I have just come back from a panel-furniture factory that wants an overhead gantry palletizing robot for its edge-banding line. Two people now lift boards off stacks on to the line and restack the finished ones. We expect to sell 60 machines a year to shops like this.

The machine takes boards from a stack to a roller table and back, or from one stack to the other. The table stands between two stack lanes. Its rollers must be 900 mm high to meet the line; the stack lanes must be 300 mm high to meet the hall's transfer cars. Each lane holds one stack in work and one waiting.

Boards are flat, 300 to 2,440 mm long, 450 to 600 mm wide and 12 to 60 mm thick, 60 kg at most. They needn't be turned. Stacks stand up to 1,200 mm above their rollers, and the last board must come off too. Boards often stick together. The customer wants six boards a minute, with stack edges in line to 2 mm.

The bay is 4.5 m wide across the lanes, doors shut, and the sprinklers hang at 4.5 m. The supply is 400 V three-phase with 9 kW to spare, and air at 6 bar. The hall is dusty and works two shifts.

A stop or a power cut must drop neither the board nor the machine's raised parts. Stacks pass in and out while people are kept out, with protective equipment applied to IEC 62046. The line builder fences the rest.

We have a machine builder's usual shop and suppliers: machining, casting, moulding, printing, cutting, forming, welding, extrusion, coating and catalogue parts.

# The design

**What the boards ask for**

The heaviest board sets the payload: 2.44 × 0.6 × 0.06 m × 680 kg/m³ = 60 kg. A full stack is 2.44 × 0.6 × 1.2 × 680 = 1,195 kg, so the lanes carry far more than the gantry. Six boards a minute leave 10 s for a cycle.

**Decisions**

1. **A bridge over the lanes.** A jointed arm beside the lanes would need about 2.8 m of reach, and a wrist to keep the boards square. Two straight axes are enough, as boards needn't turn. The supports stand 3,300 mm apart, with stack lanes at 970 mm either side of the middle.

2. **The control cabinet carries one end of the beam.** A separate column with the cabinet outside it would add about 295 mm of width. That would fit, but leave only about 150 mm of the bay. The right end rests on a 250 × 200 × 10 tube, braced front and rear by boxed flares on an 800 mm long base.

3. **A closed beam, because the load hangs in front of it.** The ram's centre is 281 mm from the beam's. Carriage, ram, head and board come to about 315 kg, or 3,090 N.
   - The 200 × 280 × 10 tube has I = 99 × 10⁶ mm⁴. It sags 3,090 × 3,550³ / (48 × 210,000 × 99 × 10⁶) = 0.14 mm.
   - The 868 N m of twist turns it by 0.00008 rad, or 0.16 mm at the lowered cups.
   - An open I-section with the same walls has about 1/520 of the torsional stiffness. Without warping restraint the cups would move some 85 mm.

4. **A one-piece ram.** A telescope would need less headroom but adds a second set of rails and their play. The plain ram tops out at 4,020 mm, under the sprinklers. Its tube is 140 × 100 × 4, with the deeper side along the beam. Accelerating a 150 kg head and board at 2.5 m/s² bends it 375 × 1,700³ / (3 × 210,000 × 5.1 × 10⁶) = 0.57 mm.

5. **Racks for both axes.** A 32 mm ball screw 2.9 m long whirls at about 500 rpm; with a 20 mm lead it would need 5,400 rpm for 1.8 m/s. Module 2 racks with 30-tooth pinions (30 mm pitch radius) have no such limit. The X rack's teeth point down, so dust falls out.

6. **X drive: 2 kW, 6.4 N m, 5:1.** It gives 6.4 × 5 / 0.03 = 1,067 N, or 1,030 N after losses. Accelerating 315 kg at 2.5 m/s² takes 790 N. Two size-30 rails, 225 mm apart, carry the carriage on four double-wiped blocks.

7. **Z drive: 3 kW, 9.5 N m, 10:1, with brake.** Ram, head and board weigh about 225 kg: 2,210 N, or 66 N m at the pinion. At rated torque a 5:1 reducer gives 47.5 N m, too little to hold them continuously. At 10:1 they take 72% of the rated 3,070 N.
   - The 20 N m brake holds 20 × 10 / 0.03 = 6,670 N, three times the load.
   - At the 6,000 N limit the tooth force is 6,385 N. The front output bearing sees 6,385 × 89 / 30 = 19 kN against a static rating of 54 kN.

8. **Slow zones before the stops.** At its 2,600 N peak, X brakes from 1.8 m/s in 196 mm, so its switches stand 250 mm before the ends. The other 54 mm pass in 30 ms at full speed; whether the safety controller reacts within that has to be worked out; if it doesn't, the switches must move inward. Past them 500 mm/s is allowed, which cuts the buffer's energy 13-fold to 39 J. Z slows to 300 mm/s, then meets overtravel switches and bumpers.

9. **A head that peels.** There are 24 fixed cups in one row and 13 cups on short cylinders in the other. At 0.6 bar of vacuum a 60 mm cup holds 2,827 mm² × 0.06 N/mm² = 170 N. All 37 hold 6,290 N against 740 N for the heaviest board lifted at 2.5 m/s². The two cylinders at the near end lift first, by up to 30 mm, to let air under a stuck board. Uncovered cups shut their own checks.

10. **A table that aligns, and lanes that carry.**
    - The table's 39 rollers lie 2° askew and move a board 35 mm sideways per metre, against a guide. A flat belt drives 36 of them from below; the first and the last two idle.
    - A full stack rests on about 14 lane rollers, 85 kg each. That bends a 20 mm axle to about 40 MPa.
    - Each lane has a 3,440 mm station and a 2,924 mm waiting section, with enclosed chain drives.

11. **Gates.** Folded posts stand 840 mm clear and shield the light curtains. Four muting sensors at each gate bridge its curtain while a stack passes.

**Making 60 a year**

- *Frames:* sawn S235 hollow section and laser-cut plate, welded and painted. Sixty sets don't repay casting patterns.
- *Beam and ram:* stress-relieved after welding; then the rail seats are milled and ground. The seats are rows of 478 mm pads, no longer than the mill's travel. Pins locate each master rail.
- *Carriage plate, drive flange and bracket:* milled from 6061 plate, since pilots and dowel holes must agree.
- *Cup bars, manifold and table sides:* sawn extrusions. T-slots in the bars and table sides take most fixings without drilling each position; the manifold is drilled and tapped.
- *Covers, doors and gate posts:* laser-cut and folded.
- *Ram cable clamps:* sintered PA12, as 240 a year don't repay a mould.
- *Bought:* rails, racks, reducers, servos, rollers, gearmotors, chains, pneumatics, switchgear and safety devices.

**Cables and hoses**

Motor cables and the air hose run along the beam into a chain of 175 mm bend radius. A second chain, of 120 mm radius, serves the ram. Both have tie combs at their ends. Conveyor cables lie in floor ducts with separate signal and motor compartments.

**Assembly and service**

1. Anchor the floor cable tray and ducts, as the cabinet will stand over the tray. Stand the column loose, propped against tipping until the beam is bolted on, then level and anchor the cabinet.
2. Crane the beam on, bolt and dowel it, then anchor the column where the beam has put it.
3. Fit the master rail against its pins; clock the second rail and rack from it.
4. Fit carriage and ram, then the drives. Shift the racks in their screw holes to set backlash.
5. Bolt on the head's frame, then its bench-built cup bars; fit switchgear, chains and hoses.
6. Set up conveyors and gates, prove the stops, teach the stations.

Both drives come off to the front. Before Z's does, the ram must hang in the crane or rest on its bumper, as the brake goes with the motor. Holes through the beam let a key reach the lower screws behind the ram; the upper ones lie above the beam. A lubricator feeds the X rails and both racks.

**Check against the brief**

- *Sixty a year:* met; no piece needs its own mould or casting pattern.
- *60 kg payload:* met by calculation, at 72% of Z's rated force. At 1.2 m/s the 3 kW motor gives 2,420 N, and the load takes 91% of that. As its 225 kg is an estimate, ram and head must be weighed before release; if they are over 20 kg heavier, Z's top speed must come down.
- *Board sizes:* partly missed. With lane rollers 172 mm apart, and 192 mm where station and waiting section meet, boards under 2 × 192 = 384 mm long need a carrier board of that length beneath the stack. Question to the buyer: can the factory supply these carriers? A stack under 700 mm long can't cover all four muting sensors at its gate, and a carrier long enough to do so would let a person in beside the stack. Two light beams that cross just inside the curtain must replace the four sensors, as they work with any length of stack. Their angle and brackets have to be worked out, as fence posts and a cable tray stand close inside the gates; that they let nobody through is to be tested. On the table, a 450 mm wide board brings the raised paddle over the guide. It hangs 22 mm above the cups' mouths, so 934 mm high on a 12 mm board, and the guide is 939 mm high. The paddle must rise further; its stroke has to be worked out. All other sizes can be carried.
- *1,200 mm stacks:* met. Raised cups stand 1,730 mm high, so a 60 mm board clears the stack by 170 mm.
- *Last board:* met. The cups reach 305 mm, 7 mm below the top of a 12 mm board.
- *Sticking boards:* to be tested. The board sensor sits on the other cup bar, level with the gap between the two peeling cups, where every board that they peel covers it. In the head's far half, a board under about 1.45 m would have to do without one of them.
- *Six a minute:* about 8 s a cycle between stack and table by calculation; stack to stack takes longer, and its worst case, from a full stack to an empty lane, is still to be calculated against the 10 s. To be tested.
- *Edges within 2 mm:* to be tested.
- *Roller heights, 900 and 300 mm:* met.
- *One stack in work, one waiting:* met for length, but no sensor stops the waiting stack yet. To keep clear of the gate's four muting sensors, a waiting stack leaves the first 280 mm of its section free. With 15 rollers, or 2,580 mm, a 2,440 mm stack would overhang the lane's end by 140 mm and block the transfer car. The 17 rollers leave 2,924 - 280 - 2,440 = 204 mm to stop in. Each waiting section needs a photocell and reflector like its station's, 450 mm from the end at the gate: the longest stack is then 2,924 - 450 - 2,440 = 34 mm clear of the transfer car, and has 450 - 280 = 170 mm to stop in.
- *Bay width:* met, 4,057 mm.
- *Height:* met, 4,020 mm.
- *400 V, 9 kW:* motors total 7.6 kW of output, which leaves 1.4 kW for all losses and the controls. Which motors the controller must keep from running together is to be settled; then the 9 kW is to be measured.
- *6 bar air:* consumption to be tested.
- *Nothing drops:* brake and vacuum checks are provided; holding time without power is to be tested.
- *IEC 62046 and two dusty shifts:* to be tested. First the curtains' distance from the head must be checked against its stopping time, and the life of rails, racks and reducers calculated for two shifts.

There is no counterbalance, so one brake holds the ram above people who clear jams. Before release it needs a second, spring-applied brake that grips the Z rail and holds the 2,210 N alone; its size and its room on the carriage have to be worked out. The model doesn't have this brake yet, nor the waiting sections' photocells, and it still has the four muting sensors at each gate instead of the crossed beams.

Another hazard is still open: Z's lower stop suits the stack lanes; over the table only the controller stops the head at the rollers. An independent limit for Z must be added there. I accept two trade-offs. The outer stations lie inside X's slow zones, which costs a little time. The aligning paddle has thin rods and squares boards only at creep speed.

design.py (build123d, millimetres) builds the pieces and their assembly, and ends with product, the parts list, where each made piece names the folder of its shop programs. Its other words: bodies: what moves as one, the first standing still; joins: how the copies of a body hold; joints: a tree, each at 0 in the pose drawn; loops: pins that close a linkage; couples: gears, screws, belts and cables; cables: drawn only; order: each copy with the way it comes from, and how far; show: about six seconds of the product at work; stands: false if it is held, hung or bolted down; mounted: what a wall, door or bench holds; yearly: how many are made in a year; spec: the ratings, loads, sizes and flows of such a product; drives: what moves each axis; tools: tool points with their payload; tolerances: datums, sizes and fits that matter, by piece. Part 1 of 5:

FILE: design.py
"""Two-axis overhead gantry that feeds and stacks wood panels over three roller lanes."""

import math
from collections import defaultdict, namedtuple
from contextlib import contextmanager

from build123d import *


def grid(us, vs):
    return [(u, v) for u in us for v in vs]


def pair(middle, spacing):
    return [middle - spacing / 2, middle + spacing / 2]


def row(middle, pitch, count):
    return [middle + pitch * (k - (count - 1) / 2) for k in range(count)]


def four(du, dv, u=0, v=0):
    return grid(pair(u, du), pair(v, dv))


def bend_radius(thickness):
    return thickness if thickness < 6 else 1.5 * thickness


# Threads. Set screws, and all screws on carriage, ram, head and conveyors, go in with medium thread lock.
G14, G12 = 13.16, 20.96  # pipe threads G1/4 and G1/2, ISO 228; each fitting comes with its sealing ring
PITCH = {4: 0.7, 5: 0.8, 6: 1, 8: 1.25, 10: 1.5, 12: 1.75, G14: 1.337, 16: 2, 18: 1, 20: 2.5, G12: 1.814, 22: 1.5}
TAP_DRILL = {4: 3.3, 5: 4.2, 6: 5, 8: 6.8, 10: 8.5, 12: 10.2, G14: 11.8, 16: 14, 20: 17.5}
CLEAR = {4: 4.5, 5: 5.5, 6: 6.6, 8: 9, 10: 11, 12: 14, 16: 18}
LOOSE = {5: 6.5, 6: 7.5, 8: 9.5}  # across bends and welds
DOWEL, VENT, CLINCH_HOLE = 12, 11, {5: 6.4, 6: 8.7}

# Beam: its front face is y = 0; heights on beam and carriage count from its underside
SPAN, BEAM_Z = 3300, 2120
BEAM = (200, 280, 10)  # deep, high, wall
BEAM_ENDS, BEAM_CAP = (-1920, 1900), 10
FLANGE = (290, 300, 20)
FLANGE_BOLTS, FLANGE_DOWELS = grid(row(0, 115, 3), pair(0, 254)), [(58, -127), (-58, 127)]
# The rail seats are milled and ground on the stress-relieved weldment. They are laid as pads no longer than the mill's travel
SEAT_PITCH, SEAT_L, X_SEATS, Z_SEATS = 480, 478, 6, 4
SEAT_T, SEAT_STOCK, DATUM_PIN, DATUM_H = 11.5, 4.5, (5, 14), 4.5  # each axis's master rail lies against a row of pins
UPPER_SEAT, LOWER_SEAT = (202, 272), (10, 50)
TRACK_X, TRACK_L, X_RACK_L = -15, 2940, 2840
BUFFER_GAP, BUFFER_Y, BUFFER_Z, BUFFER = 2860, -70, 167, (80, 45)
BUFFER_BASE, BUFFER_SCREWS = (160, 110, 12), four(70, 76, 100)
OVERRUN, TRIP = 5, 2  # past the end of a range: the buffer is met, the Z overtravel switch trips
# Slow-down switches stand a braking distance before each end; past them X may run 500 mm/s and Z 300 mm/s
X_SLOW, Z_SLOW = 250, (90, 65)
SWITCH, X_SWITCH = (30, 30, 48), (-X_SLOW - OVERRUN - BUFFER[1], 85)
KEY_HOLE = 18  # ways through the beam for a key to the screws in the carriage's back

# Column
COLUMN, COLUMN_X, COLUMN_Y = (250, 200, 10), SPAN / 2 + 125, 100
FOOT_Z, FOOT_T = 25, 25  # the gap under the feet is grouted once they are level
POST_Z = FOOT_Z + FOOT_T
COLUMN_BASE, COLUMN_JACKS, COLUMN_ANCHORS = (340, 800), four(284, 710), four(284, 360)
FLARE_W, FLARE_H, FLARE_TOP, FLARE_ANGLE, FLARE_T = 230, 974, 14, 14, 6
FLARE_TOE = FLARE_TOP + FLARE_H * math.tan(math.radians(FLARE_ANGLE))
FLARE_FACE_L = math.floor((FLARE_H - FLARE_T * math.sin(math.radians(FLARE_ANGLE))) / math.cos(math.radians(FLARE_ANGLE)))
PAD_D, PAD_H, PAD_SEAT, JACK_L = 80, 13, (22, 3), 130

# Cabinet frame
CAB_W, CAB_TOP, CAB_WALL = 270, 2100, 6
CAB_X = -SPAN / 2 - CAB_W / 2
END_POST, END_POST_Y = (CAB_W, 160, CAB_WALL), (-960, 1000)
POST_HOLES = grid([10], pair(1770, 72)) + grid([-25], pair(505, 72))
PEDESTAL = (350, 450)
PEDESTAL_X = CAB_X + (PEDESTAL[0] - CAB_W) / 2
FRONT_BAY, REAR_BAY = 880, 470
LINTEL, PLINTH, SILL, SILL_Z = (CAB_W, 180, CAB_WALL), (CAB_W, 100, CAB_WALL), (80, 100, 4), 235
FRONT_SILL, REAR_SILL = 1036, 480
POST_FOOT, POST_FOOT_AT = (430, 250), (-35, 35)
POST_JACKS, POST_ANCHORS = [(-180, 90), (185, 90), (-135, -30)], [(-180, -90), (-180, 25)]
FEET_AT, FOOT_BLOCK = [(-1690, -495), (-1690, 580)], (60, 60, 20)
SADDLE, SADDLE_AT = (350, 520), (30, 100)
RISERS, DROPS, WAY_D = [(-85, -130), (-85, -215)], [(-40, -130), (-40, -215)], 64  # cable ways
CONDUIT_X, CONDUIT_Z, CONDUIT_HOLE = -1880, 1720, 28
RESISTOR, RESISTOR_AT, RESISTOR_WAY_Z = (120, 450, 100), (-60, 1250), 900  # in the free air behind the pedestal
TANK_Y, TANK_D, TANK_L, TANK_RISE, TANK_SCREWS = -640, 210, 620, 145, four(236, 320)
TANK_BOSS_Y, SHUT_OFF_L = 195, 50
TOWER_X, TOWER_Z, TOWER_OUT, TOWER_SCREWS = -105, 2065, 25, grid(pair(10, 24), [-12])
LENS_D, LENS_H, LENS_Z = 70, 54, 400

# Control box in the front bay
BOX_D, BOX_H, BOX_T, BOX_LIP = 265, 1585, 2, 30
RIM, RIM_H, SEAL = (FRONT_BAY - 2 * BOX_LIP, BOX_H - 2 * BOX_LIP), 17, (8, 6)  # the rim squeezes the foam by a third
BOX_X, BOX_Y, BOX_Z = CAB_X - CAB_W / 2, -FRONT_BAY / 2, SILL_Z + PLINTH[1] / 2 + BOX_H / 2
PANEL, PANEL_Y, PANEL_WINDOW = (714, 1570), -77, (560, 1200)
PANEL_SCREWS, BOSSES, BOSS_L = grid(pair(PANEL_Y, 630), row(0, 425, 4)), grid(pair(0, 760), row(0, 460, 4)), 20
BACK_PLATE = (810, 1450, 3)
DUCT, DUCT_ROWS, DIN_L, DIN_ROWS, RAIL_FIX = (700, 40, 60), (650, 400, 130, -300), 700, (530, 265, -540), pair(0, 670)
DIN_UNITS = {  # size, and places on the back plate
    "Main breaker": ((72, 90, 70), [(-292, 530)]),
    "Motor breaker": ((54, 90, 70), grid(row(-60, 55, 7), [530])),
    "Contactor": ((45, 85, 95), grid(pair(185, 52), [530])),
    "Phase monitor": ((23, 90, 90), [(255, 530)]),
    "Isolator switch": ((54, 90, 70), [(297, 530)]),
    "Power supply": ((63, 125, 115), [(-280, 265)]),
    "PLC": ((220, 100, 80), [(-80, 265)]),
    "Safety controller": ((90, 100, 115), [(88, 265)]),
    "Brake relay": ((18, 80, 70), grid(pair(165, 22), [265])),
    "Control breaker": ((54, 90, 70), [(225, 265)]),
    "Fuse module": ((36, 90, 70), [(290, 265)]),
    "Terminal strip": ((560, 50, 48), [(0, -540)]),
}
PLATE_UNITS = {
    "Servo drive": ((90, 220, 180), grid(pair(-255, 115), [-80])),
    "Inverter": ((60, 170, 140), grid(row(15, 64, 5), [-80])),
    "Line filter": ((60, 220, 90), [(215, -80)]),
}
DOOR, DOOR_Y, DOOR_GAP, DOOR_OPEN = (846, 1580, 20), -5, 3, 165
HINGE_AT, HINGE_ZS, HINGE_PIN = (-9, 427), pair(0, 1200), 22
LATCHES = dict(zip(("lower latch", "latch", "upper latch"), grid([380], row(0, 620, 3))))
DOOR_UNITS = {  # cut-out, depth behind the door, places
    "Touch panel": ((260, 200), 40, [(0, 440)]),
    "Filter fan": ((176, 176), 55, [(150, -600)]),
    "Outlet filter": ((176, 120), 20, [(150, 640)]),
}
DOOR_SCREWS = [spot for (w, h), _, places in DOOR_UNITS.values() for spot in four(w + 18, h + 18, *places[0])]
EARTH_AT, PLATE_EARTH_AT, FRAME_EARTH_AT, EARTH_STUD_L = (-250, -500), (-300, -650), (150, 120), 16
STOP_AT, BUTTON_HOLE = (60, 150), 22.5
ISOLATOR_AT, ISOLATOR_FACE, ISOLATOR_SHAFT = (DIN_UNITS["Isolator switch"][1][0][0] + DOOR_Y, DIN_ROWS[0]), (64, 64, 8), (6, 252)

# Ball rails: sizes 30 and 25 of ISO 12090-1
Guide = namedtuple("Guide", "width height pitch screw sink block_w block_l top holes")
RAIL30, RAIL25 = Guide(28, 26, 80, 8, (14, 11), 60, 98, 45, 40), Guide(23, 22, 60, 6, (11, 10), 48, 84, 40, 35)
X_RAIL_ZS, X_BLOCK_XS = (30, 255), (-190, 330)

# Racks, pinions and drives
MODULE, TEETH, RACK, RACK_HOLE_PITCH, RACK_HOLE_UP = 2, 30, 24, 120, 14
PINION_R = MODULE * TEETH / 2
PINION_OUT, PINION_HUB, SHAFT_D, KEY_W = 36, 18, 25, 8
X_RATIO, Z_RATIO = 5, 10
BARREL_D, BARREL_L, ADAPTER_L, PILOT_D, RING_D = 115, 110, 46, 80, 90
REDUCER_SCREWS, REDUCER_GRIP = four(100 / math.sqrt(2), 100 / math.sqrt(2)), 15
OUTPUT_BEARING = (62, 35, 18)  # taper roller bearings 32007 X of ISO 355, preloaded back to back: C 43 kN, C0 54 kN
CLAMP_SCREW_AT = (17, -136)
SERVO, SERVO_PILOT, SERVO_L, SERVO_SHAFT = 130, 110, 175, 22
SERVO_SCREWS, SERVO_PLUGS = four(145 / math.sqrt(2), 145 / math.sqrt(2)), [(-22, -135), (22, -160)]

# Carriage
CARRIAGE_XS, CARRIAGE_ZS, CARRIAGE_T = (-245, 385), (-10, 350), 25
CARRIAGE_BACK = -SEAT_T - RAIL30.top
CARRIAGE_FRONT = CARRIAGE_BACK - CARRIAGE_T
X_PINION, X_RANGE, Z_RANGE = (220, 168), (-1195, 1025), (-1355, 70)  # X from buffer to buffer
Z_BLOCK_ZS, STOP_Z, STOP_BLOCK, BUMPER = (80, 320), 170, (36, 36, 100), (35, 40)  # behind the ram
CHAIN_PLATE_XS, CHAIN_PLATE_T, CHAIN_PLATE_SCREWS = (-180, 280), 6, grid((-120, 220), (305, 335))
DRIVE_FLANGE, SPIGOT_D, DRIVE_FLANGE_SCREWS = (180, 140, 12), 134, four(156, 110)
SHELF_WAYS, WINDOW_Z = [(50, 40), (-115, 40)], 425  # cable ways
OILER_AT, OILER, DIVIDER_SCREWS, OIL_OUTLETS = (228, 505), (90, 150, 60), grid((340, 370), [100]), row(90, 20, 4)

# Ram: heights count from the underside of its foot
RAM, RAM_X, RAM_Z, RAM_L = (140, 100, 4), 50, 1990, 1960
RAM_SEAT, Z_RAIL_L, Z_RAIL_MID, Z_RAIL_GAUGE = (120, 9.5), Z_SEATS * SEAT_PITCH, 985, 90  # on the back of the ram
RAM_Y = CARRIAGE_FRONT - RAIL25.top - RAM_SEAT[1] - RAM[1] / 2
RAM_FOOT, RAM_FOOT_SCREWS = (220, 200, 15), grid(pair(0, 188), row(0, 54, 4))
Z_RACK_Y, Z_RACK_MID, Z_RACK_L, Z_PINION_Z = 20, 930, 1560, 145
Z_PINION_Y = RAM_Y + Z_RACK_Y - PINION_R
Z_DRIVE_X = RAM_X - RAM[0] / 2 - RAM_SEAT[1] - RACK - PINION_OUT
BRACKET_T, BRACKET_BASE, BRACKET_R, BRACKET_SCREWS, BRACKET_DOWELS = 32, 234, 64, (-106, -85, 85, 106), (-37, 37)
BRACKET_FOOT = 25
BRACKET_REACH = CARRIAGE_FRONT - Z_PINION_Y
LUG, LUG_SCREWS = (35, 30, 110), pair(0, 44) + pair(0, 88)
# Each Z switch looks between drive bracket and ram at the back of the rack, and drops out when the rack's end is a little past its axis
Z_SWITCH_X, Z_SWITCH_D, Z_SWITCH_GAP, DROP_OUT = -39, 12, 2.5, 3
Z_SWITCH_H = CARRIAGE_FRONT - (RAM_Y + Z_RACK_Y + RACK - MODULE) - Z_SWITCH_GAP
Z_SWITCHES = [(Z_SWITCH_X, RAM_Z + Z_RACK_MID - BEAM_Z + travel + way * (Z_RACK_L / 2 + DROP_OUT - past))
              for travel, way, slow in zip(Z_RANGE, (1, -1), Z_SLOW) for past in (TRIP, -slow)]
LUG_ZS = [BEAM_Z + STOP_Z - RAM_Z - travel + way * (STOP_BLOCK[2] / 2 + BUMPER[1] + OVERRUN + LUG[2] / 2) for travel, way in zip(Z_RANGE, (1, -1))]
HANGER_Z, HANGER_H, HANGER_SCREWS = 1517, 130, four(80, 104)
CLAMP_ZS, CLAMP_SCREWS, RAM_LINES = (280, 580, 935, 1320), pair(0, 104), (-30, -8, 18, 34)
RAM_LINE_DS, CLAMP_SQUEEZE = (12, 10, 8, 8), 0.6  # each clamp presses the lines on to the ram

# Cable chains: pitch, width, height, bend a link, links in the fixed and the moving run, length of the end pieces
Chain = namedtuple("Chain", "pitch width height bend fixed moving end")
X_CHAIN, Z_CHAIN = Chain(91, 130, 70, 30, 11, 8, 110), Chain(91, 114, 40, 45, 12, 3, 80)
X_CHAIN_AT, Z_CHAIN_AT, TROUGH_T = (165, 75), (-115, 580), 3
COMB, COMB_OFF, COMB_SLOT, COMB_PITCH = (14, 6), 6.5, (9, 4), 12  # each line is tied to a comb on both end pieces
TROUGH_XS, TROUGH_SCREWS = (40, 1760), grid(row(900, 540, 4), [160])
BEAM_TRAY_X, BEAM_TRAY_L, TRAY_W, TRAY_H = -890, 1760, 130, 50


def chain_rise(chain):
    return chain.pitch / math.tan(math.radians(chain.bend / 2))


def chain_screws(chain, way):
    return four(26, chain.width - 50, way * (chain.end - 26))


# Head: y counts from the ram's centre
SPINE, SPINE_L = (140, 100, 4), 1000
SPINE_PAD_T = 20
SPINE_TOP = RAM_Z - SPINE_PAD_T
ARM, ARM_XS, ARM_YS = (80, 60, 4), (-250, 310), pair(0, 800)
BAR, BAR_XS, LEFT_BAR_L, RIGHT_BAR_L = (40, 80), (-135, 270), 2400, 2040
BAR_Z = SPINE_TOP - SPINE[1] - ARM[1] - BAR[1] / 2
SLOT_LIP, SLOT_NUT = 4.5, (13, 6)
MANIFOLD, MANIFOLD_X, MANIFOLD_BORE = (60, 40), 20, (20, 20)
END_PLATE_T, GASKET_T, GASKET_GAP = 5, 1, 0.8  # the gasket is squeezed by a fifth
MANIFOLD_SCREWS, MANIFOLD_ENDS, MANIFOLD_PORT = row(0, 400, 6), four(42, 22), (10, -700)
CUP_YS, CUP_D, CUP_H = row(0, 100, 24), 60, 30
SLIDE_YS, SLIDE, SLIDE_STROKE, SLIDE_SCREWS = row(0, 160, 13), (40, 50, 90), 30, [(-17, -20), (17, 20)]
SENSOR_SCREWS = grid(pair(-880, 24), [10])  # between the two peeling cups
PADDLE_X, PADDLE_RANGE, PADDLE_SCREWS, PADDLE_FIX = 15, (-50, 50), four(46, 130, 0, 135), grid(pair(0, 44), [0])
DECK_XS, DECK_YS, DECK_T, DECK_SCREWS = (-225, 290), (-520, -240), 5, four(90, 170, RAM_X, -345)
FILTER_AT, VALVES_AT, EJECTOR_AT, REGULATOR_AT, IO_AT, GAUGE_AT = (62, -350), (215, -340), (135, -470), (-80, -380), (-170, -330), (42, -46)
FILTER, VALVES, EJECTOR, REGULATOR, IO_BOX, GAUGE = (40, 92, 6), (140, 110, 40), (110, 40, 44), (50, 50, 60), (60, 120, 34), (36, 36, 22)
PORT_L, EJECTOR_PORT, BLOW_OFF_PORT, FILTER_PORT, GAUGE_PORT = 8, (42, 0), (-35, 22), (0, 50), (-10, 11)  # push-in fittings

# Middle conveyor
TABLE_TOP, TABLE_L, TABLE_Y, TABLE_XS, TABLE_BAR = 900, 4500, -1220, (-375, 435), (50, 100)
ROLLER_YS, SKEW = row(15, 115, 39), 2
ROLLER_D, ROLLER_TUBE, ROLLER_L, AXLE_D, AXLE_L = 60, (56, 2), 740, 15, 840
AXLE_GAUGE = (TABLE_XS[1] - TABLE_XS[0]) / math.cos(math.radians(SKEW))
SLEEVE_L, BAND_W = 670, 14
HOUSING_L, END_FLOAT = 14, 0.1  # a roller's bearing housings, and their play on the collars of its axle
TABLE_BAR_Z = TABLE_TOP - ROLLER_D / 2 - AXLE_D / 2 - TABLE_BAR[1] / 2
WHEEL_D, WHEEL_W, BELT = 110, 30, (20, 2.5)  # the wheels lift the belt by 5 between the rollers
WHEEL_FLANGE, CROWN, CROWN_LAND, CROWN_TOP = (120, 4), 0.3, 3, 4  # flanges on all wheels, an ISO 22 crown on the pulley
STUD_D, STUD_L, PULLEY_BORE, PULLEY_HUB, PULLEY_KEY, PULLEY_KEY_L = 24, 37, 20, (44, 20), 6, 45
PULLEY_OUT, PULLEY_BEARING_SCREWS = TABLE_BAR[0] + STUD_L + 0.5, grid(pair(0, 71), [0])
TABLE_SHAFT_L = PULLEY_OUT + WHEEL_W + PULLEY_HUB[1]
TAIL_SLIDE, TAIL_SCREWS, TAIL_STUD_D = (160, 60, 15), grid(pair(0, 134), [0]), 40  # the belt's take-up, 25 each way
TAKE_UP_SCREWS, TAKE_UP_FACE, TAKE_UP_Z, TAKE_UP_L = grid((-173, -147), [0]), -110, 19, 80
BELT_X = (TABLE_BAR[0] + WHEEL_W) / 2 + STUD_L + 0.5
BAND_YS = [y + BELT_X * math.tan(math.radians(SKEW)) for y in ROLLER_YS]
GAP_YS = [(a + b) / 2 for a, b in zip(BAND_YS, BAND_YS[1:])]
WHEEL_YS = GAP_YS[::2]
DRIVEN_YS = [y for y in BAND_YS if WHEEL_YS[0] < y < WHEEL_YS[-1]]
LEG, LEG_YS, LEG_TOP, TIE_ZS = (50, 50, 4), row(0, 950, 5), (60, 140, 10), (200, 620)
FLOOR_PLATE, FLOOR_ANCHORS = (140, 140, 12), [(-52, -52), (52, 52)]
GEAR_SCREWS, GEAR_FLANGE = grid(pair(0, 140), (0, 50)), (166, -60, 65)  # a gearmotor's flange: width, lower and upper edge

# Stack conveyors
LANE_XS, LANE_W, LANE_IN, LANE_TOP = pair(0, 1940), 650, 590, 300
STACK_PITCH, STACK_TUBE, STACK_XS, STACK_AXLE_D = 172, (76, 3), (-288, 228), 20
STACK_Z = LANE_TOP - STACK_TUBE[0] / 2
STACK_AXLE_ENDS = (0.5 - LANE_IN / 2, LANE_IN / 2)  # short of the gap, so that it drops in; the bolts draw the sides on to it
SECTIONS = {"Long": (90, 20, 4), "Short": (3292, 17, 3)}  # middle y, rollers, sleepers
SIDE_T, SIDE_TOP, SLEEPER, COVER_FIX = 5, 294, (100, 60, 5), 315
LINK, LINK_H, LINK_W, LINK_ROLLER, TOOTH_W = 12.7, 11.8, 17, (8.5, 7.75), 7.2  # roller chain 08B, ISO 606
ROLLER_TEETH, DRIVE_TEETH, NECK_D, SPROCKET_X, MOTOR_X, MOTOR_Z = 11, 15, 30, 275, 230, 150
IDLER_OUT, IDLER_Z, SNUB_BACK, SNUB_ZS = 46, 224, 70, (150, 195)  # an idler turns the chain at each end, a third takes it up
IDLER_SEAT = LANE_IN / 2 - SPROCKET_X
WALL_X, WALL_T, WEAR_STRIP = 235, 3, (25, 3)  # the chain's case
COVER_T, END_LID, END_LID_SCREWS, END_Z = 2, 57, four(2 * COVER_FIX, 28, 0, -29), 80  # the lid ends 5 from the last roller
STAND, STAND_T = (66, 60, 500), 3
STAND_OFF, STAND_Y, STAND_SLOT = 435, -1515, (18.5, 245, 485)
LANE_EYE_Z, REFLECTOR, BARREL_EYE = LANE_TOP + 6, (50, 80, 7), (18, 35, 20)  # M18 sensors: length behind and before their seat

# Guards
FENCE_POST, FENCE_H, TALL_H, MESH_Z, MESH, WIRE = (50, 50, 5), 1780, 2120, 100, (25, 40), 3
FENCE_AT, NARROW_MESH, SIDE_MESH, REAR_MESH = (-2030, -1130), 240, 1200, 820
REAR_Y, REAR_POST_XS, TALL_POST_XS = 1575, (-1590, -435, 435, 1535), (-1745, 1825)
GATE_POST, GATE_H, GATE_Y, GATE_XS, GATE_W, GATE_BAR = (70, 80, 5), 1822, 1750, pair(0, 2000), 910, (1140, 60, 85)
CURTAIN, CURTAIN_Z, GATE_SCREWS = (35, 1200, 35), 935, grid(pair(0, 40), [0])
LAMP, LAMP_X, GATE_BOX, GATE_BOX_X = (36, 36, 20), -60, (40, 70, 165), 30
SIGN, SIGN_XS, SIGN_FOOT, SIGN_WAIST, SIGN_Z, FENCE_SIGN_AT = (165, 195, 2), pair(0, 340), grid(pair(0, 100), [-85]), grid(pair(0, 100), [20]), 150, (25, 1080)
MUTING_ARM, MUTING_YS, MUTING_Z = (760, 40, 6), pair(0, 180) + pair(0, 700), LANE_TOP + 25  # four beams, IEC 62046
GATE_STOP, GATE_STOP_AT = (56, 70, 55), (5, 1300)  # on the far side of each outer post
BAY_MESH_H, WING_Z, STILE, STILE_SCREWS = 1630, 150, (35, 3), grid([22], row(815, 720, 3))
RISER_L, RISER_Z, RISER_OFF = 1960, 1130, 90

# Cable ways to the conveyors: a low tray under the cabinet, covered ducts across the aisles, trays in the conveyors
FLOOR_TRAY_AT, FLOOR_TRAY_L, FLOOR_TRAY_H = (-1845, -785), 1300, 24
FLOOR_DUCT, FLOOR_DUCT_Y, FLOOR_DUCT_LS, DUCT_GAP, TRAY_OFF = (100, 30, 1.5), -1385, {"Short": 558, "Long": 870}, 100, -200
DUCT_OUTLET = -STAND_OFF - TRAY_OFF  # from a duct's right end

X, Y, Z = Vector(1, 0, 0), Vector(0, 1, 0), Vector(0, 0, 1)
WAY = {"X": X, "Y": Y, "Z": Z}
CUT, MIDDLE = Mode.SUBTRACT, [(0, 0)]


# Features. Each runs from a to b along an axis; its sketch is in (y, z), (x, z) or (x, y).

def across(axis, level):
    return {"X": Plane.YZ.offset(level), "Y": Plane.XZ.offset(-level), "Z": Plane.XY.offset(level)}[axis]


def pull(sketch, axis, a, b, mode=Mode.ADD):
    extrude(sketch.sketch, amount=b - a, dir=WAY[axis], mode=mode)


def slab(axis, a, b, w, h, at=MIDDLE, r=0, mode=Mode.ADD):
    with BuildSketch(across(axis, a)) as s, Locations(*at):
        RectangleRounded(w, h, r) if r else Rectangle(w, h)
    pull(s, axis, a, b, mode)


def rod(axis, a, b, d, at=MIDDLE, mode=Mode.ADD):
    with BuildSketch(across(axis, a)) as s, Locations(*at):
        Circle(d / 2)
    pull(s, axis, a, b, mode)


def hexagon(axis, a, b, flats, at=MIDDLE, mode=Mode.ADD):
    with BuildSketch(across(axis, a)) as s, Locations(*at):
        RegularPolygon(flats / 2, 6, major_radius=False)
    pull(s, axis, a, b, mode)


def prism(axis, a, b, points, mode=Mode.ADD):
    with BuildSketch(across(axis, a)) as s:
        Polygon(*points, align=None)
    pull(s, axis, a, b, mode)


def block(x0, x1, y0, y1, z0, z1, mode=Mode.ADD):
    slab("Z", z0, z1, abs(x1 - x0), abs(y1 - y0), [((x0 + x1) / 2, (y0 + y1) / 2)], mode=mode)


def hole(axis, a, b, d, at=MIDDLE):
    rod(axis, a, b, d, at, CUT)


def blind_thread(axis, a, b, d, at=MIDDLE):
    hole(axis, a, b, d, at)
    hole(axis, b, b + math.copysign(3 * PITCH[d], b - a), TAP_DRILL[d], at)


def tube(axis, a, b, size, at=MIDDLE):
    w, h, wall = size
    with BuildSketch(across(axis, a)) as s, Locations(*at):
        RectangleRounded(w, h, 1.5 * wall)
        RectangleRounded(w - 2 * wall, h - 2 * wall, 0.5 * wall, mode=CUT)
    pull(s, axis, a, b)


def fold(axis, a, b, thickness, middle_line):
    with BuildSketch(across(axis, a)) as s:
        with BuildLine():
            FilletPolyline(*middle_line, radius=bend_radius(thickness) + thickness / 2)
        trace(line_width=thickness)
    pull(s, axis, a, b)


def turned(profile):
    with BuildSketch(Plane.XZ) as s:
        Polygon(*profile, align=None)
    revolve(s.sketch, Axis.Z)


def plate(size, *patterns, r=5):
    """A flat plate on z = 0, with (diameter, places) patterns of holes."""
    with BuildPart() as p:
        slab("Z", 0, size[2], *size[:2], r=r)
        for d, places in patterns:
            hole("Z", 0, size[2], d, places)
    return p.part


def length_of_tube(axis, length, size, *holes):
    with BuildPart() as p:
        tube(axis, 0, length, size)
        for each in holes:
            hole(*each)
    return p.part


def ring(outer, bore, a, b):
    with BuildPart() as p:
        rod("Z", a, b, outer)
        hole("Z", a, b, bore)
    return p.part


def ears(size, at=(0, 0)):
    """The two screws of a unit that is fixed by a lug at each end."""
    return grid([at[0]], pair(at[1], size[1] + 18))


def shifted(points, du=0, dv=0):
    return [(u + du, v + dv) for u, v in points]


def swapped(points):
    return [(v, u) for u, v in points]


def rail_holes(guide, length, middle=0):
    return row(middle, guide.pitch, length // guide.pitch)


def rack_holes(length, middle=0):
    return row(middle, RACK_HOLE_PITCH, (length - 50) // RACK_HOLE_PITCH + 1)


def tray_screws(length, middle=0):
    return pair(middle, length - 800)


# Column

def make_column_base():
    return plate((*COLUMN_BASE, FOOT_T), (20, COLUMN_JACKS), (CLEAR[16], COLUMN_ANCHORS), (40, grid([0], row(0, 170, 3))), r=10)


def make_column_tube():
    return length_of_tube("Z", CAB_TOP - FLANGE[2] - POST_Z, COLUMN)


def make_column_head():
    return plate(FLANGE, (CLEAR[16], FLANGE_BOLTS), (DOWEL, FLANGE_DOWELS))


def make_flare_cheek():
    with BuildPart() as p:
        prism("X", -FLARE_T / 2, FLARE_T / 2, [(0, 0), (0, FLARE_H), (-FLARE_TOP, FLARE_H), (-FLARE_TOE, 0)])
    return p.part


def make_flare_face():
    return plate((FLARE_W, FLARE_FACE_L, FLARE_T), r=0)


def make_flare_cap():
    return plate((FLARE_W, FLARE_TOP + FLARE_T, FLARE_T), r=0)


def make_levelling_pad():
    r, seat, deep = PAD_D / 2, PAD_SEAT[0] / 2, PAD_SEAT[1]
    with BuildPart() as p:
        turned([(0, 0), (r, 0), (r, PAD_H - 4), (r - 4, PAD_H), (seat, PAD_H), (seat, PAD_H - deep), (0, PAD_H - deep)])
    return p.part


# Cabinet frame

def make_front_post():
    y = -END_POST[1] / 2
    return length_of_tube("Z", CAB_TOP - CAB_WALL - POST_Z, END_POST, ("Y", y, y + CAB_WALL, 6, shifted(TOWER_SCREWS, TOWER_X, TOWER_Z - POST_Z)),
                          ("X", 0, CAB_W, 6, shifted(POST_HOLES, 0, -POST_Z)))


def make_rear_post():
    return length_of_tube("Z", CAB_TOP - CAB_WALL - POST_Z, END_POST,
                          ("Y", 0, END_POST[1], 6, shifted(STILE_SCREWS, TALL_POST_XS[0] + WIRE - CAB_X, WING_Z - POST_Z)))


def make_post_cap():
    return plate(END_POST, r=9)


def make_post_foot():
    return plate((*POST_FOOT, FOOT_T), (20, POST_JACKS), (CLEAR[16], POST_ANCHORS), (40, [(35, -35)]), r=10)


def make_pedestal_half():
    x, y, low = (PEDESTAL[0] - CAB_WALL) / 2, (CAB_WALL - PEDESTAL[1]) / 2, SILL_Z - PLINTH[1] / 2
    with BuildPart() as p:
        fold("Z", 0, CAB_TOP - low, CAB_WALL, [(-x, 0), (-x, y), (x, y), (x, 0)])
        hole("Y", 2 * y, 0, CONDUIT_HOLE, [(CONDUIT_X - PEDESTAL_X, CONDUIT_Z - low), (0, RESISTOR_WAY_Z - low)])
        hole("Y", 2 * y, 0, 5, ears(RESISTOR, (-RESISTOR_AT[0], RESISTOR_AT[1] - low)))
    return p.part


def make_pedestal_floor():
    return plate((*PEDESTAL, 10), (40, MIDDLE), r=15)


def make_saddle():
    back = [-v for v in SADDLE_AT]
    return plate((*SADDLE, FLANGE[2]), (16, shifted(FLANGE_BOLTS, *back)), (DOWEL, shifted(FLANGE_DOWELS, *back)), r=15)


def make_front_lintel():
    top = LINTEL[1] / 2
    return length_of_tube("Y", -FRONT_BAY, LINTEL, ("Z", -top, top, WAY_D, RISERS), ("Z", top - 10, top, 6, shifted(TANK_SCREWS, 0, TANK_Y)))


def make_rear_lintel():
    return length_of_tube("Y", REAR_BAY, LINTEL, ("Z", -LINTEL[1], 0, VENT, [(0, REAR_BAY / 2)]))


def make_front_plinth():
    return length_of_tube("Y", -FRONT_BAY, PLINTH, ("Z", -PLINTH[1], PLINTH[1], WAY_D, DROPS))


def make_rear_plinth():
    return length_of_tube("Y", REAR_BAY, PLINTH, ("Z", -PLINTH[1], 0, VENT, [(0, REAR_BAY / 2)]))


def make_front_sill():
    return length_of_tube("Y", -FRONT_SILL, SILL, ("Z", 0, SILL[1], 22, grid([10], pair(110 - FRONT_SILL, 90))))


def make_rear_sill():
    return length_of_tube("Y", REAR_SILL, SILL, ("Z", -SILL[1], 0, VENT, [(0, REAR_SILL / 2)]))


def make_sill_cap():
    return plate(SILL, (36, MIDDLE), r=6)


def make_foot_block():
    return plate(FOOT_BLOCK, (20, MIDDLE), r=0)


# Control box

def make_box_shell():
    y, back, half = (FRONT_BAY - BOX_T) / 2, BOX_D - BOX_T / 2, BOX_H / 2 - BOX_T
    with BuildPart() as p:
        fold("Z", -half, half, BOX_T, [(BOX_T / 2, BOX_LIP - y), (BOX_T / 2, -y), (back, -y), (back, y), (BOX_T / 2, y), (BOX_T / 2, y - BOX_LIP)])
        slab("X", BOX_D - BOX_T, BOX_D, *PANEL_WINDOW, [(PANEL_Y, 0)], r=10, mode=CUT)
        hole("X", BOX_D - BOX_T, BOX_D, CLINCH_HOLE[6], PANEL_SCREWS)
        hole("Y", 0, FRONT_BAY, CONDUIT_HOLE, [(CONDUIT_X - BOX_X, CONDUIT_Z - BOX_Z), (PEDESTAL_X - BOX_X, RESISTOR_WAY_Z - BOX_Z)])
    return p.part


def box_lid(ways):
    return plate((BOX_D, FRONT_BAY, BOX_T), (WAY_D, shifted(ways, (CAB_W - BOX_D) / 2, -BOX_Y)), r=4)


def make_box_roof():
    return box_lid(RISERS)


def make_box_floor():
    return box_lid(DROPS)


def make_box_lip():
    with BuildPart() as p:
        fold("Y", *pair(0, RIM[0] - BOX_T), BOX_T, [(BOX_T / 2, BOX_H / 2 - BOX_T), (BOX_T / 2, RIM[1] / 2), (-RIM_H, RIM[1] / 2)])
    return p.part


def make_box_rim():
    return plate((RIM_H, RIM[1] + BOX_T, BOX_T), r=0)


def make_box_boss():
    return ring(20, 8, 0, BOSS_L)


def make_inner_panel():
    hook = BOX_H / 2 + 1.5 * BOX_T  # a lip over the roof sheds the dust
    with BuildPart() as p:
        fold("X", *pair(0, PANEL[0]), BOX_T, [(-PANEL[1] / 2, BOX_T / 2), (hook, BOX_T / 2), (hook, -20)])
        hole("Z", 0, BOX_T, LOOSE[6], shifted(PANEL_SCREWS, -PANEL_Y))
    return p.part


PLATE_NUTS = grid(RAIL_FIX, DUCT_ROWS + DIN_ROWS) + [spot for size, places in PLATE_UNITS.values() for at in places for spot in ears(size, at)]


def make_back_plate():
    w, h, t = BACK_PLATE
    with BuildPart() as p:
        fold("Y", -h / 2, h / 2, t, [(-w / 2, -13), (-w / 2, t / 2), (w / 2, t / 2), (w / 2, -13)])
        hole("Z", 0, t, CLEAR[10], BOSSES)  # oversize for the welded bosses, under wide washers
        hole("Z", 0, t, CLEAR[6], [PLATE_EARTH_AT])
        hole("Z", 0, t, CLINCH_HOLE[5], PLATE_NUTS)
    return p.part


def make_door():
    w, h, deep = DOOR
    u, v, mid, corner = (w - BOX_T) / 2, (h - BOX_T) / 2, -BOX_T / 2, 3 * BOX_T
    with BuildPart() as p:
        fold("Y", corner - h / 2, h / 2 - corner, BOX_T, [(-u, -deep), (-u, mid), (u, mid), (u, -deep)])
        fold("X", corner - w / 2, w / 2 - corner, BOX_T, [(-v, -deep), (-v, mid), (v, mid), (v, -deep)])
        for size, _, places in DOOR_UNITS.values():
            slab("Z", -BOX_T, 0, *size, places, mode=CUT)
        hole("Z", -BOX_T, 0, BUTTON_HOLE, [STOP_AT, ISOLATOR_AT, *LATCHES.values()])  # IEC 60947-5-1 mounting holes
        hole("Z", -BOX_T, 0, CLEAR[6], [EARTH_AT])
        hole("Z", -BOX_T, 0, CLINCH_HOLE[6], DOOR_SCREWS)
        hole("Z", -BOX_T, 0, CLINCH_HOLE[5], ears(ISOLATOR_FACE, ISOLATOR_AT))
    return p.part


# Beam

def buffer_spots(points):
    """Places on the beam's front at both ends, given outward from a buffer's back."""
    return [(TRACK_X + way * (BUFFER_GAP / 2 + BUFFER[1] + u), v) for way in (-1, 1) for u, v in points]


def make_beam_tube():
    deep, high, wall = BEAM
    on_top = TROUGH_SCREWS + shifted(chain_screws(X_CHAIN, -1), *X_CHAIN_AT) + grid(tray_screws(BEAM_TRAY_L, BEAM_TRAY_X), [X_CHAIN_AT[1]])
    with BuildPart() as p:
        tube("X", BEAM_ENDS[0] + BEAM_CAP, BEAM_ENDS[1] - BEAM_CAP, BEAM, [(deep / 2, high / 2)])
        hole("Y", 0, wall, 10, buffer_spots(shifted(BUFFER_SCREWS, 0, BUFFER_Z)))
        hole("Y", 0, wall, 5, buffer_spots(ears(SWITCH, X_SWITCH)))
        hole("Y", 0, deep, KEY_HOLE, grid([RAM_X], pair(Z_BLOCK_ZS[0], RAIL25.holes)) + shifted(STOP_SCREWS, RAM_X, STOP_Z))
        hole("Z", high - wall, high, 6, on_top)
        hole("Z", 0, wall, VENT, [(0, deep / 2)])
    return p.part


def make_beam_cap():
    return plate((*BEAM[:2], BEAM_CAP), r=15)


def make_beam_pad():
    return plate(FLANGE, (16, FLANGE_BOLTS), (DOWEL, FLANGE_DOWELS))


def make_beam_lug():
    wide = (FLANGE[1] - BEAM[0]) / 2
    front = lambda points: [(x, y + (FLANGE[1] - wide) / 2) for x, y in points if y < 0]
    return plate((FLANGE[0], wide, FLANGE[2]), (CLEAR[16], front(FLANGE_BOLTS)), (DOWEL, front(FLANGE_DOWELS)), r=0)


X_DATUM = grid(pair(0, SEAT_PITCH / 2), [X_RAIL_ZS[1] - sum(UPPER_SEAT) / 2 - (RAIL30.width + DATUM_PIN[0]) / 2])


def make_upper_seat():
    middle, rack_z = sum(UPPER_SEAT) / 2, X_PINION[1] + PINION_R + RACK_HOLE_UP
    return plate((SEAT_L, UPPER_SEAT[1] - UPPER_SEAT[0], SEAT_T), (8, grid(rail_holes(RAIL30, SEAT_PITCH), [X_RAIL_ZS[1] - middle])),
                 (6, grid(rack_holes(SEAT_PITCH), [rack_z - middle])), (DATUM_PIN[0], X_DATUM), r=0)


def make_lower_seat():
    return plate((SEAT_L, LOWER_SEAT[1] - LOWER_SEAT[0], SEAT_T), (8, grid(rail_holes(RAIL30, SEAT_PITCH), [0])), r=0)


def make_buffer_base():
    return plate(BUFFER_BASE, (CLEAR[10], shifted(BUFFER_SCREWS, -BUFFER_BASE[0] / 2)))


def make_buffer_upright():
    return plate((100, 84, BUFFER_BASE[2]), (12, [(-BUFFER_Y - BUFFER_BASE[2] - 50, 0)]), r=0)


def make_buffer_gusset():
    with BuildPart() as p:
        prism("Y", *pair(0, BUFFER_BASE[2]), [(0, 0), (145, 0), (145, 15), (70, 95), (0, 95)])
    return p.part


def make_chain_trough():
    with BuildPart() as p:
        fold("X", *TROUGH_XS, TROUGH_T, [(8, TROUGH_T / 2), (180, TROUGH_T / 2), (180, 35)])
        hole("Z", 0, TROUGH_T, LOOSE[6], TROUGH_SCREWS + shifted(chain_screws(X_CHAIN, -1), *X_CHAIN_AT))
    return p.part


# Carriage

X_BLOCK_SCREWS = [s for x, z in grid(X_BLOCK_XS, X_RAIL_ZS) for s in four(RAIL30.holes, RAIL30.holes, x, z)]
Z_BLOCK_SCREWS = [s for x, z in grid(pair(RAM_X, Z_RAIL_GAUGE), Z_BLOCK_ZS) for s in four(RAIL25.holes, RAIL25.holes, x, z)]
BRACKET_FIX, BRACKET_PINS = ([(Z_DRIVE_X + BRACKET_T / 2, Z_PINION_Z + z) for z in zs] for zs in (BRACKET_SCREWS, BRACKET_DOWELS))
STOP_SCREWS = grid([0], row(-4, 21, 3))
# Two dowels rest on the upper X blocks and two lie against the right Z blocks: they set the ram square to the beam
X_BLOCK_PINS = grid((X_BLOCK_XS[0] - 15, X_BLOCK_XS[1] + 15), [X_RAIL_ZS[1] + (RAIL30.block_w + DOWEL) / 2])
Z_BLOCK_PINS = grid([RAM_X + (Z_RAIL_GAUGE + RAIL25.block_w + DOWEL) / 2], Z_BLOCK_ZS)
SHELF_Z = BEAM[1] + TROUGH_T + chain_rise(X_CHAIN)
X_CHAIN_END = X_CHAIN_AT[0] + (X_CHAIN.fixed - X_CHAIN.moving) * X_CHAIN.pitch


def make_carriage_plate():
    (x0, x1), (z0, z1) = CARRIAGE_XS, CARRIAGE_ZS
    with BuildPart() as p:
        slab("Z", 0, CARRIAGE_T, x1 - x0, z1 - z0, [((x0 + x1) / 2, (z0 + z1) / 2)])
        hole("Z", 0, CARRIAGE_T, SPIGOT_D, [X_PINION])
        hole("Z", 0, CARRIAGE_T, CLEAR[8], X_BLOCK_SCREWS)
        hole("Z", 0, CARRIAGE_T, CLEAR[6], Z_BLOCK_SCREWS)
        hole("Z", 0, CARRIAGE_T, CLEAR[10], shifted(STOP_SCREWS, RAM_X, STOP_Z))
        hole("Z", 0, CARRIAGE_T, DOWEL, BRACKET_PINS + X_BLOCK_PINS + Z_BLOCK_PINS)
        hole("Z", 0, CARRIAGE_T, 10, BRACKET_FIX)
        hole("Z", 0, CARRIAGE_T, 8, CHAIN_PLATE_SCREWS + DIVIDER_SCREWS + shifted(swapped(DRIVE_FLANGE_SCREWS), *X_PINION))
        blind_thread("Z", CARRIAGE_T, CARRIAGE_T - 10, 5, [spot for at in Z_SWITCHES for spot in ears(SWITCH, at)])
        chamfer(mouths(p, SPIGOT_D)[-1], 0.5)
    return p.part


def mouths(builder, d):
    """The edges of a bore along z, from the lowest up."""
    return builder.edges().filter_by(GeomType.CIRCLE).filter_by(lambda e: e.radius == d / 2).sort_by(Axis.Z)


def make_drive_flange():
    seat = REDUCER_GRIP - CARRIAGE_T
    front = seat - DRIVE_FLANGE[2]
    with BuildPart() as p:
        slab("Z", front, seat, *DRIVE_FLANGE[:2], r=10)
        rod("Z", seat, REDUCER_GRIP, SPIGOT_D - 0.1)
        hole("Z", front, 0, BARREL_D + 3)
        hole("Z", 0, REDUCER_GRIP, PILOT_D)  # H7 for the reducer's pilot
        chamfer(mouths(p, PILOT_D)[0], 0.5)
        hole("Z", 0, REDUCER_GRIP, CLEAR[8], REDUCER_SCREWS)
        hole("Z", front, seat, CLEAR[8], DRIVE_FLANGE_SCREWS)
    return p.part


def make_drive_bracket():
    step = BRACKET_REACH - BRACKET_FOOT
    with BuildPart() as p:
        with BuildSketch() as s:
            with BuildLine():
                nose = ThreePointArc((0, BRACKET_R), (-BRACKET_R, 0), (0, -BRACKET_R))
                half = [(step, BRACKET_R), (step, BRACKET_BASE / 2), (BRACKET_REACH, BRACKET_BASE / 2)]
                Polyline(nose @ 0, *half, *[(x, -y) for x, y in half[::-1]], nose @ 1)
            make_face()
            fillet([v for v in s.vertices() if math.isclose(v.X, step) and math.isclose(abs(v.Y), BRACKET_R)], 12)
        extrude(amount=BRACKET_T)
        hole("Z", 0, BRACKET_T, PILOT_D)  # H7 for the reducer's pilot
        chamfer(mouths(p, PILOT_D)[0], 0.5)
        hole("Z", 0, BRACKET_T, CLEAR[8], REDUCER_SCREWS)
        hole("Z", REDUCER_GRIP, BRACKET_T, 15, REDUCER_SCREWS)
        hole("X", step, BRACKET_REACH, CLEAR[10], grid(BRACKET_SCREWS, [BRACKET_T / 2]))
        hole("X", BRACKET_REACH, BRACKET_REACH - 18, DOWEL, grid(BRACKET_DOWELS, [BRACKET_T / 2]))
    return p.part


def make_stop_block():
    w, deep, high = STOP_BLOCK
    with BuildPart() as p:
        block(-w / 2, w / 2, -deep, 0, -high / 2, high / 2)
        blind_thread("Y", 0, -23, 10, STOP_SCREWS)
        for way in (-1, 1):
            blind_thread("Z", way * high / 2, way * (high / 2 - 13), 8, [(0, BUMPER[0] / 2 - deep)])
    return p.part


def make_chain_plate():
    t, (x0, x1), shelf_y = CHAIN_PLATE_T, CHAIN_PLATE_XS, X_CHAIN_AT[1] - CARRIAGE_BACK
    with BuildPart() as p:
        fold("X", x0, x1, t, [(t / 2, 290), (t / 2, SHELF_Z - t / 2), (shelf_y + 70, SHELF_Z - t / 2)])
        block(x1, X_CHAIN_END - 50, shelf_y - 70, shelf_y + 70, SHELF_Z - t, SHELF_Z)
        slab("Y", 0, t, 250, 190, [(RAM_X, 290)], r=8, mode=CUT)
        slab("Y", 0, t, 90, 44, [(Z_CHAIN_AT[0], WINDOW_Z)], r=8, mode=CUT)
        hole("Z", SHELF_Z - t, SHELF_Z, WAY_D, shifted(SHELF_WAYS, 0, -CARRIAGE_BACK))
        hole("Y", 0, t, CLEAR[8], CHAIN_PLATE_SCREWS)
        hole("Y", 0, t, 6, shifted(swapped(chain_screws(Z_CHAIN, -1)), *Z_CHAIN_AT))
        hole("Y", 0, t, 5, ears(OILER, OILER_AT))
        hole("Z", SHELF_Z - t, SHELF_Z, 6, shifted(chain_screws(X_CHAIN, -1), X_CHAIN_END, shelf_y))
    return p.part


# Ram

def make_ram_tube():
    with BuildPart() as p:
        tube("Z", RAM_FOOT[2], RAM_L - RAM[2], RAM)
        hole("Y", -RAM[1] / 2, 0, 4, shifted(HANGER_SCREWS, 0, HANGER_Z) + grid(CLAMP_SCREWS, CLAMP_ZS))
    return p.part


def make_tube_cap():
    return plate(RAM, r=6)


def make_ram_foot():
    return plate(RAM_FOOT, (CLEAR[10], RAM_FOOT_SCREWS), (40, MIDDLE), r=10)


Z_DATUM = grid(pair(0, SEAT_PITCH / 2), [(Z_RAIL_GAUGE - RAIL25.width - DATUM_PIN[0]) / 2])


def ram_seat(*lugs):
    with_lug = [pattern for x in lugs for pattern in ((8, shifted(grid(LUG_SCREWS, [0]), x)), (DOWEL, [(x, 0)]))]
    return plate((SEAT_L, *RAM_SEAT), (6, grid(rail_holes(RAIL25, SEAT_PITCH), pair(0, Z_RAIL_GAUGE))), (DATUM_PIN[0], Z_DATUM), *with_lug, r=0)


def make_ram_seat():
    return ram_seat()


def make_lower_lug_seat():
    return ram_seat(min(LUG_ZS) - row(Z_RAIL_MID, SEAT_PITCH, Z_SEATS)[0])


def make_upper_lug_seat():
    return ram_seat(max(LUG_ZS) - row(Z_RAIL_MID, SEAT_PITCH, Z_SEATS)[-1])


def make_rack_seat():
    return plate((Z_RACK_L, 20, RAM_SEAT[1]), (6, grid(rack_holes(Z_RACK_L), [0])), r=0)


def make_stop_lug():
    return plate((LUG[2], LUG[0], LUG[1]), (CLEAR[8], grid(LUG_SCREWS, [0])), (DOWEL, MIDDLE), r=0)


def make_chain_hanger():
    x, y = Z_CHAIN_AT[0] - RAM_X, CARRIAGE_BACK - chain_rise(Z_CHAIN) - RAM_Y + RAM[1] / 2
    pin_z = BEAM_Z + Z_CHAIN_AT[1] + (Z_CHAIN.fixed - Z_CHAIN.moving) * Z_CHAIN.pitch - RAM_Z - HANGER_Z
    with BuildPart() as p:
        fold("Z", -HANGER_H / 2, HANGER_H / 2, 3, [(55, -1.5), (-60, -1.5), (-60, y + 1.5), (x - 45, y + 1.5)])
        hole("Y", -3, 0, CLEAR[4], HANGER_SCREWS)
        hole("Y", y, y + 3, CLINCH_HOLE[6], shifted(swapped(chain_screws(Z_CHAIN, -1)), x, pin_z))
    return p.part


def make_cable_clamp():
    with BuildPart() as p:
        block(-60, 60, -17, 0, -7.5, 7.5)
        for x, d in zip(RAM_LINES, RAM_LINE_DS):
            block(x - d / 2 - 0.3, x + d / 2 + 0.3, CLAMP_SQUEEZE - d, 0, -7.5, 7.5, CUT)
        hole("Y", -17, 0, CLEAR[4], grid(CLAMP_SCREWS, [0]))
    return p.part


# Head

def slot_profile(size):
    """Outline and void of a two-cell profile with six 9 mm T-slots."""
    w, h = size
    half = [(4.5, 0), (4.5, SLOT_LIP), (9.5, SLOT_LIP), (9.5, 8.5), (6, 12)]
    slot = [(-u, deep) for u, deep in half] + half[::-1]
    side = [(u, deep - h / 2) for u, deep in slot] + [(w / 2 - 1.5, -h / 2), (w / 2, 1.5 - h / 2)]
    side += [(w / 2 - deep, v + u) for v in pair(0, h / 2) for u, deep in slot] + [(w / 2, h / 2 - 1.5), (w / 2 - 1.5, h / 2)]
    u, v = w / 2 - 4, h / 4 - 13
    return side + [(-x, -z) for x, z in side], [(-u, -v), (u, -v), (u, v), (-u, v)]


def profile_bar(size, length):
    outline, void = slot_profile(size)
    prism("Y", -length / 2, length / 2, outline)
    prism("Y", -length / 2, length / 2, void, CUT)


def make_spine():
    drilled = ((4, DECK_SCREWS), (LOOSE[6], ears(FILTER, FILTER_AT)))
    return length_of_tube("Y", SPINE_L, SPINE, *[("Z", 0, SPINE[1], d, shifted(spots, -RAM_X, SPINE_L / 2)) for d, spots in drilled])


def make_spine_pad():
    return plate((*RAM_FOOT[:2], SPINE_PAD_T), (10, RAM_FOOT_SCREWS), r=10)


def make_cross_arm():
    screws = shifted(grid(BAR_XS, pair(0, 44)), -ARM_XS[0])  # they clamp the lower wall, and go in through the upper one
    return length_of_tube("X", ARM_XS[1] - ARM_XS[0], ARM, ("Z", -ARM[1], 0, CLEAR[8], screws), ("Z", 0, ARM[1], 18, screws))


def make_left_bar():
    with BuildPart() as p:
        profile_bar(BAR, LEFT_BAR_L)
        for way in (-1, 1):
            blind_thread("Y", way * LEFT_BAR_L / 2, way * (LEFT_BAR_L / 2 - 12), 5, grid([0], pair(0, BAR[1] / 2)))
    return p.part


def make_right_bar():
    with BuildPart() as p:
        profile_bar(BAR, RIGHT_BAR_L)
        blind_thread("Y", -RIGHT_BAR_L / 2, 20 - RIGHT_BAR_L / 2, 8, grid([0], pair(0, BAR[1] / 2)))
    return p.part

def make_vacuum_manifold():
    (w, h), end = MANIFOLD, LEFT_BAR_L / 2 - GASKET_GAP
    with BuildPart() as p:
        slab("Y", -end, end, w, h)
        slab("Y", -end, end, *MANIFOLD_BORE, mode=CUT)
        hole("Z", -h / 2, 0, G14, grid([0], CUP_YS))
        hole("X", 0, w / 2, G14, [(MANIFOLD_PORT[1], 0)])
        hole("Z", -h / 2, h / 2, CLEAR[8], grid([-MANIFOLD_X], MANIFOLD_SCREWS))
        blind_thread("X", -w / 2, 10 - w / 2, 5, SENSOR_SCREWS)
        for way in (-1, 1):
            blind_thread("Y", way * end, way * (end - 12), 5, MANIFOLD_ENDS)
    return p.part


BAR_END_SCREWS = grid([0], pair(0, BAR[1] / 2)) + shifted(MANIFOLD_ENDS, MANIFOLD_X, -(BAR[1] + MANIFOLD[1]) / 2)


def make_bar_end_plate():
    x, z, right, low = BAR[0] / 2, BAR[1] / 2, MANIFOLD_X + MANIFOLD[0] / 2, -BAR[1] / 2 - MANIFOLD[1]
    with BuildPart() as p:
        prism("Y", *pair(0, END_PLATE_T), [(-x, z), (-x, -z), (right - MANIFOLD[0], -z - 6), (right - MANIFOLD[0], low), (right, low), (right, -z), (x, -z), (x, z)])
        hole("Y", *pair(0, END_PLATE_T), CLEAR[5], BAR_END_SCREWS)
    return p.part


def make_bar_gasket():
    return plate((*MANIFOLD, GASKET_T), (CLEAR[5], MANIFOLD_ENDS), r=2)


def nut_strip(places):
    return plate((places[-1] - places[0] + 30, *SLOT_NUT), (6, grid(row(0, places[1] - places[0], len(places)), [0])), r=0)


def make_slide_nut_strip():
    return nut_strip(SLIDE_YS)


def make_paddle_mount():
    with BuildPart() as p:
        slab("Y", -8, 0, 66, 250, [(PADDLE_X, 85)], r=5)
        hole("Y", -8, 0, CLEAR[8], grid([0], pair(0, BAR[1] / 2)))
        hole("Y", -8, 0, 6, shifted(PADDLE_SCREWS, PADDLE_X))
    return p.part


def make_paddle():
    with BuildPart() as p:
        fold("X", -30, 60, 3, [(15, -1.5), (-24, -1.5), (-24, -48)])
        hole("Z", -3, 0, CLEAR[5], PADDLE_FIX)
    return p.part


def make_valve_deck():
    (x0, x1), (y0, y1), t = DECK_XS, DECK_YS, DECK_T
    with BuildPart() as p:
        fold("X", x0, x1, t, [(y0 + t / 2, -70), (y0 + t / 2, t / 2), (y1, t / 2)])
        prism("Y", y0, y0 + t, [(x1 - 140, -70), (x1, -70), (x1, -35)], CUT)
        hole("Z", 0, t, CLEAR[4], DECK_SCREWS)
        hole("Z", 0, t, 5, ears(FILTER, FILTER_AT) + ears(VALVES, VALVES_AT) + ears(EJECTOR, EJECTOR_AT) + ears(REGULATOR, REGULATOR_AT) + ears(IO_BOX, IO_AT))
        hole("Y", y0, y0 + t, 5, shifted(swapped(ears(GAUGE)), *GAUGE_AT))
    return p.part


# Middle conveyor

LEG_L = TABLE_BAR_Z - TABLE_BAR[1] / 2 - LEG_TOP[2] - FLOOR_PLATE[2]
GUIDE, GUIDE_X, GUIDE_Z, GUIDE_YS, FACING = (54, 28), 398, 925, row(-70, 690, 7), (6, 37)
GUIDE_BRACKET_T = 5
EYE, EYE_YS, EYE_Z = (38, 40, 30), row(-530, 110, 3), 920
SIGHT_D, SIGHT_Z = 6.5, TABLE_TOP + 7.5


def make_drive_side_bar():
    with BuildPart() as p:
        profile_bar(TABLE_BAR, TABLE_L)
        hole("X", -TABLE_BAR[0], TABLE_BAR[0], PULLEY_BORE + 4, [(WHEEL_YS[0], -TABLE_BAR[1] / 4)])
    return p.part


def make_guide_side_bar():
    with BuildPart() as p:
        profile_bar(TABLE_BAR, TABLE_L)
    return p.part


def make_axle_nut_strip():
    return nut_strip(ROLLER_YS)


def make_table_leg():
    return length_of_tube("Z", LEG_L, LEG)


def make_table_tie():
    return length_of_tube("X", TABLE_XS[1] - TABLE_XS[0] - LEG[0], LEG, ("Z", -LEG[1], 0, VENT, [(100, 0)]),
                          ("Z", 0, LEG[1], 6, [(TRAY_OFF - TABLE_XS[0] - LEG[0] / 2, 0)]))


def make_leg_top():
    return plate(LEG_TOP, (CLEAR[8], grid([0], pair(0, 104))))


def make_floor_plate():
    return plate(FLOOR_PLATE, (CLEAR[12], FLOOR_ANCHORS + MIDDLE), r=8)


def roller_shell(size, a, b, axle, housings):
    with BuildPart() as p:
        add(ring(size[0], size[0] - 2 * size[1], a, b))
        for z in housings:
            add(ring(size[0], axle + 0.1, z, z + HOUSING_L))
    return p.part


def axle_collars(axle, a, b):
    """The collars that take a roller's end thrust from the inner rings of its bearings."""
    for z, way in ((a, 1), (b, -1)):
        rod("Z", z + way * (HOUSING_L + END_FLOAT), z + way * (HOUSING_L + 5), axle + 5)


def make_table_roller_tube():
    return roller_shell(ROLLER_TUBE, *pair(0, ROLLER_L), AXLE_D, (-ROLLER_L / 2, ROLLER_L / 2 - HOUSING_L))


def make_roller_sleeve():
    return ring(ROLLER_D, ROLLER_TUBE[0], 0, SLEEVE_L)


def make_drive_band():
    return ring(ROLLER_D, ROLLER_TUBE[0], -BAND_W / 2, BAND_W / 2)


def make_table_axle():
    with BuildPart() as p:
        rod("Z", -AXLE_L / 2, AXLE_L / 2, AXLE_D)
        axle_collars(AXLE_D, *pair(0, ROLLER_L))
        hole("X", -AXLE_D, AXLE_D, CLEAR[6], grid([0], pair(0, AXLE_GAUGE)))
    return p.part


def stud_outline(d, length):
    r, journal, end = d / 2, AXLE_D / 2, length + WHEEL_W + 1
    return [(0, 0), (r, 0), (r, length), (journal, length), (journal, end - 0.5), (journal - 0.5, end), (0, end)]


def make_wheel_stud():
    with BuildPart() as p:
        turned(stud_outline(STUD_D, STUD_L))
        hole("Z", 0, STUD_L + WHEEL_W + 1, CLEAR[8])
    return p.part


def make_tail_stud():
    outline = stud_outline(TAIL_STUD_D, STUD_L - TAIL_SLIDE[2])
    with BuildPart() as p:
        turned(outline)
        blind_thread("Z", outline[-1][1], outline[-1][1] - 16, 8)
    return p.part


def make_tail_slide():
    with BuildPart() as p:
        slab("Z", 0, TAIL_SLIDE[2], *TAIL_SLIDE[:2], [(0, 6)], r=3)
        hole("Z", 0, TAIL_SLIDE[2], CLEAR[8], TAIL_SCREWS)
    return p.part


def make_take_up_block():
    back, step, face = TAKE_UP_SCREWS[0][0] - 14, TAKE_UP_FACE - 20, TAKE_UP_FACE
    with BuildPart() as p:
        prism("Z", 0, TAIL_SLIDE[2], [(back, -14), (face, -14), (face, 30), (step, 30), (step, 12), (back, 12)])
        hole("Z", 0, TAIL_SLIDE[2], CLEAR[8], TAKE_UP_SCREWS)
        hole("X", step, face, 8, [(TAKE_UP_Z, TAIL_SLIDE[2] / 2)])
    return p.part
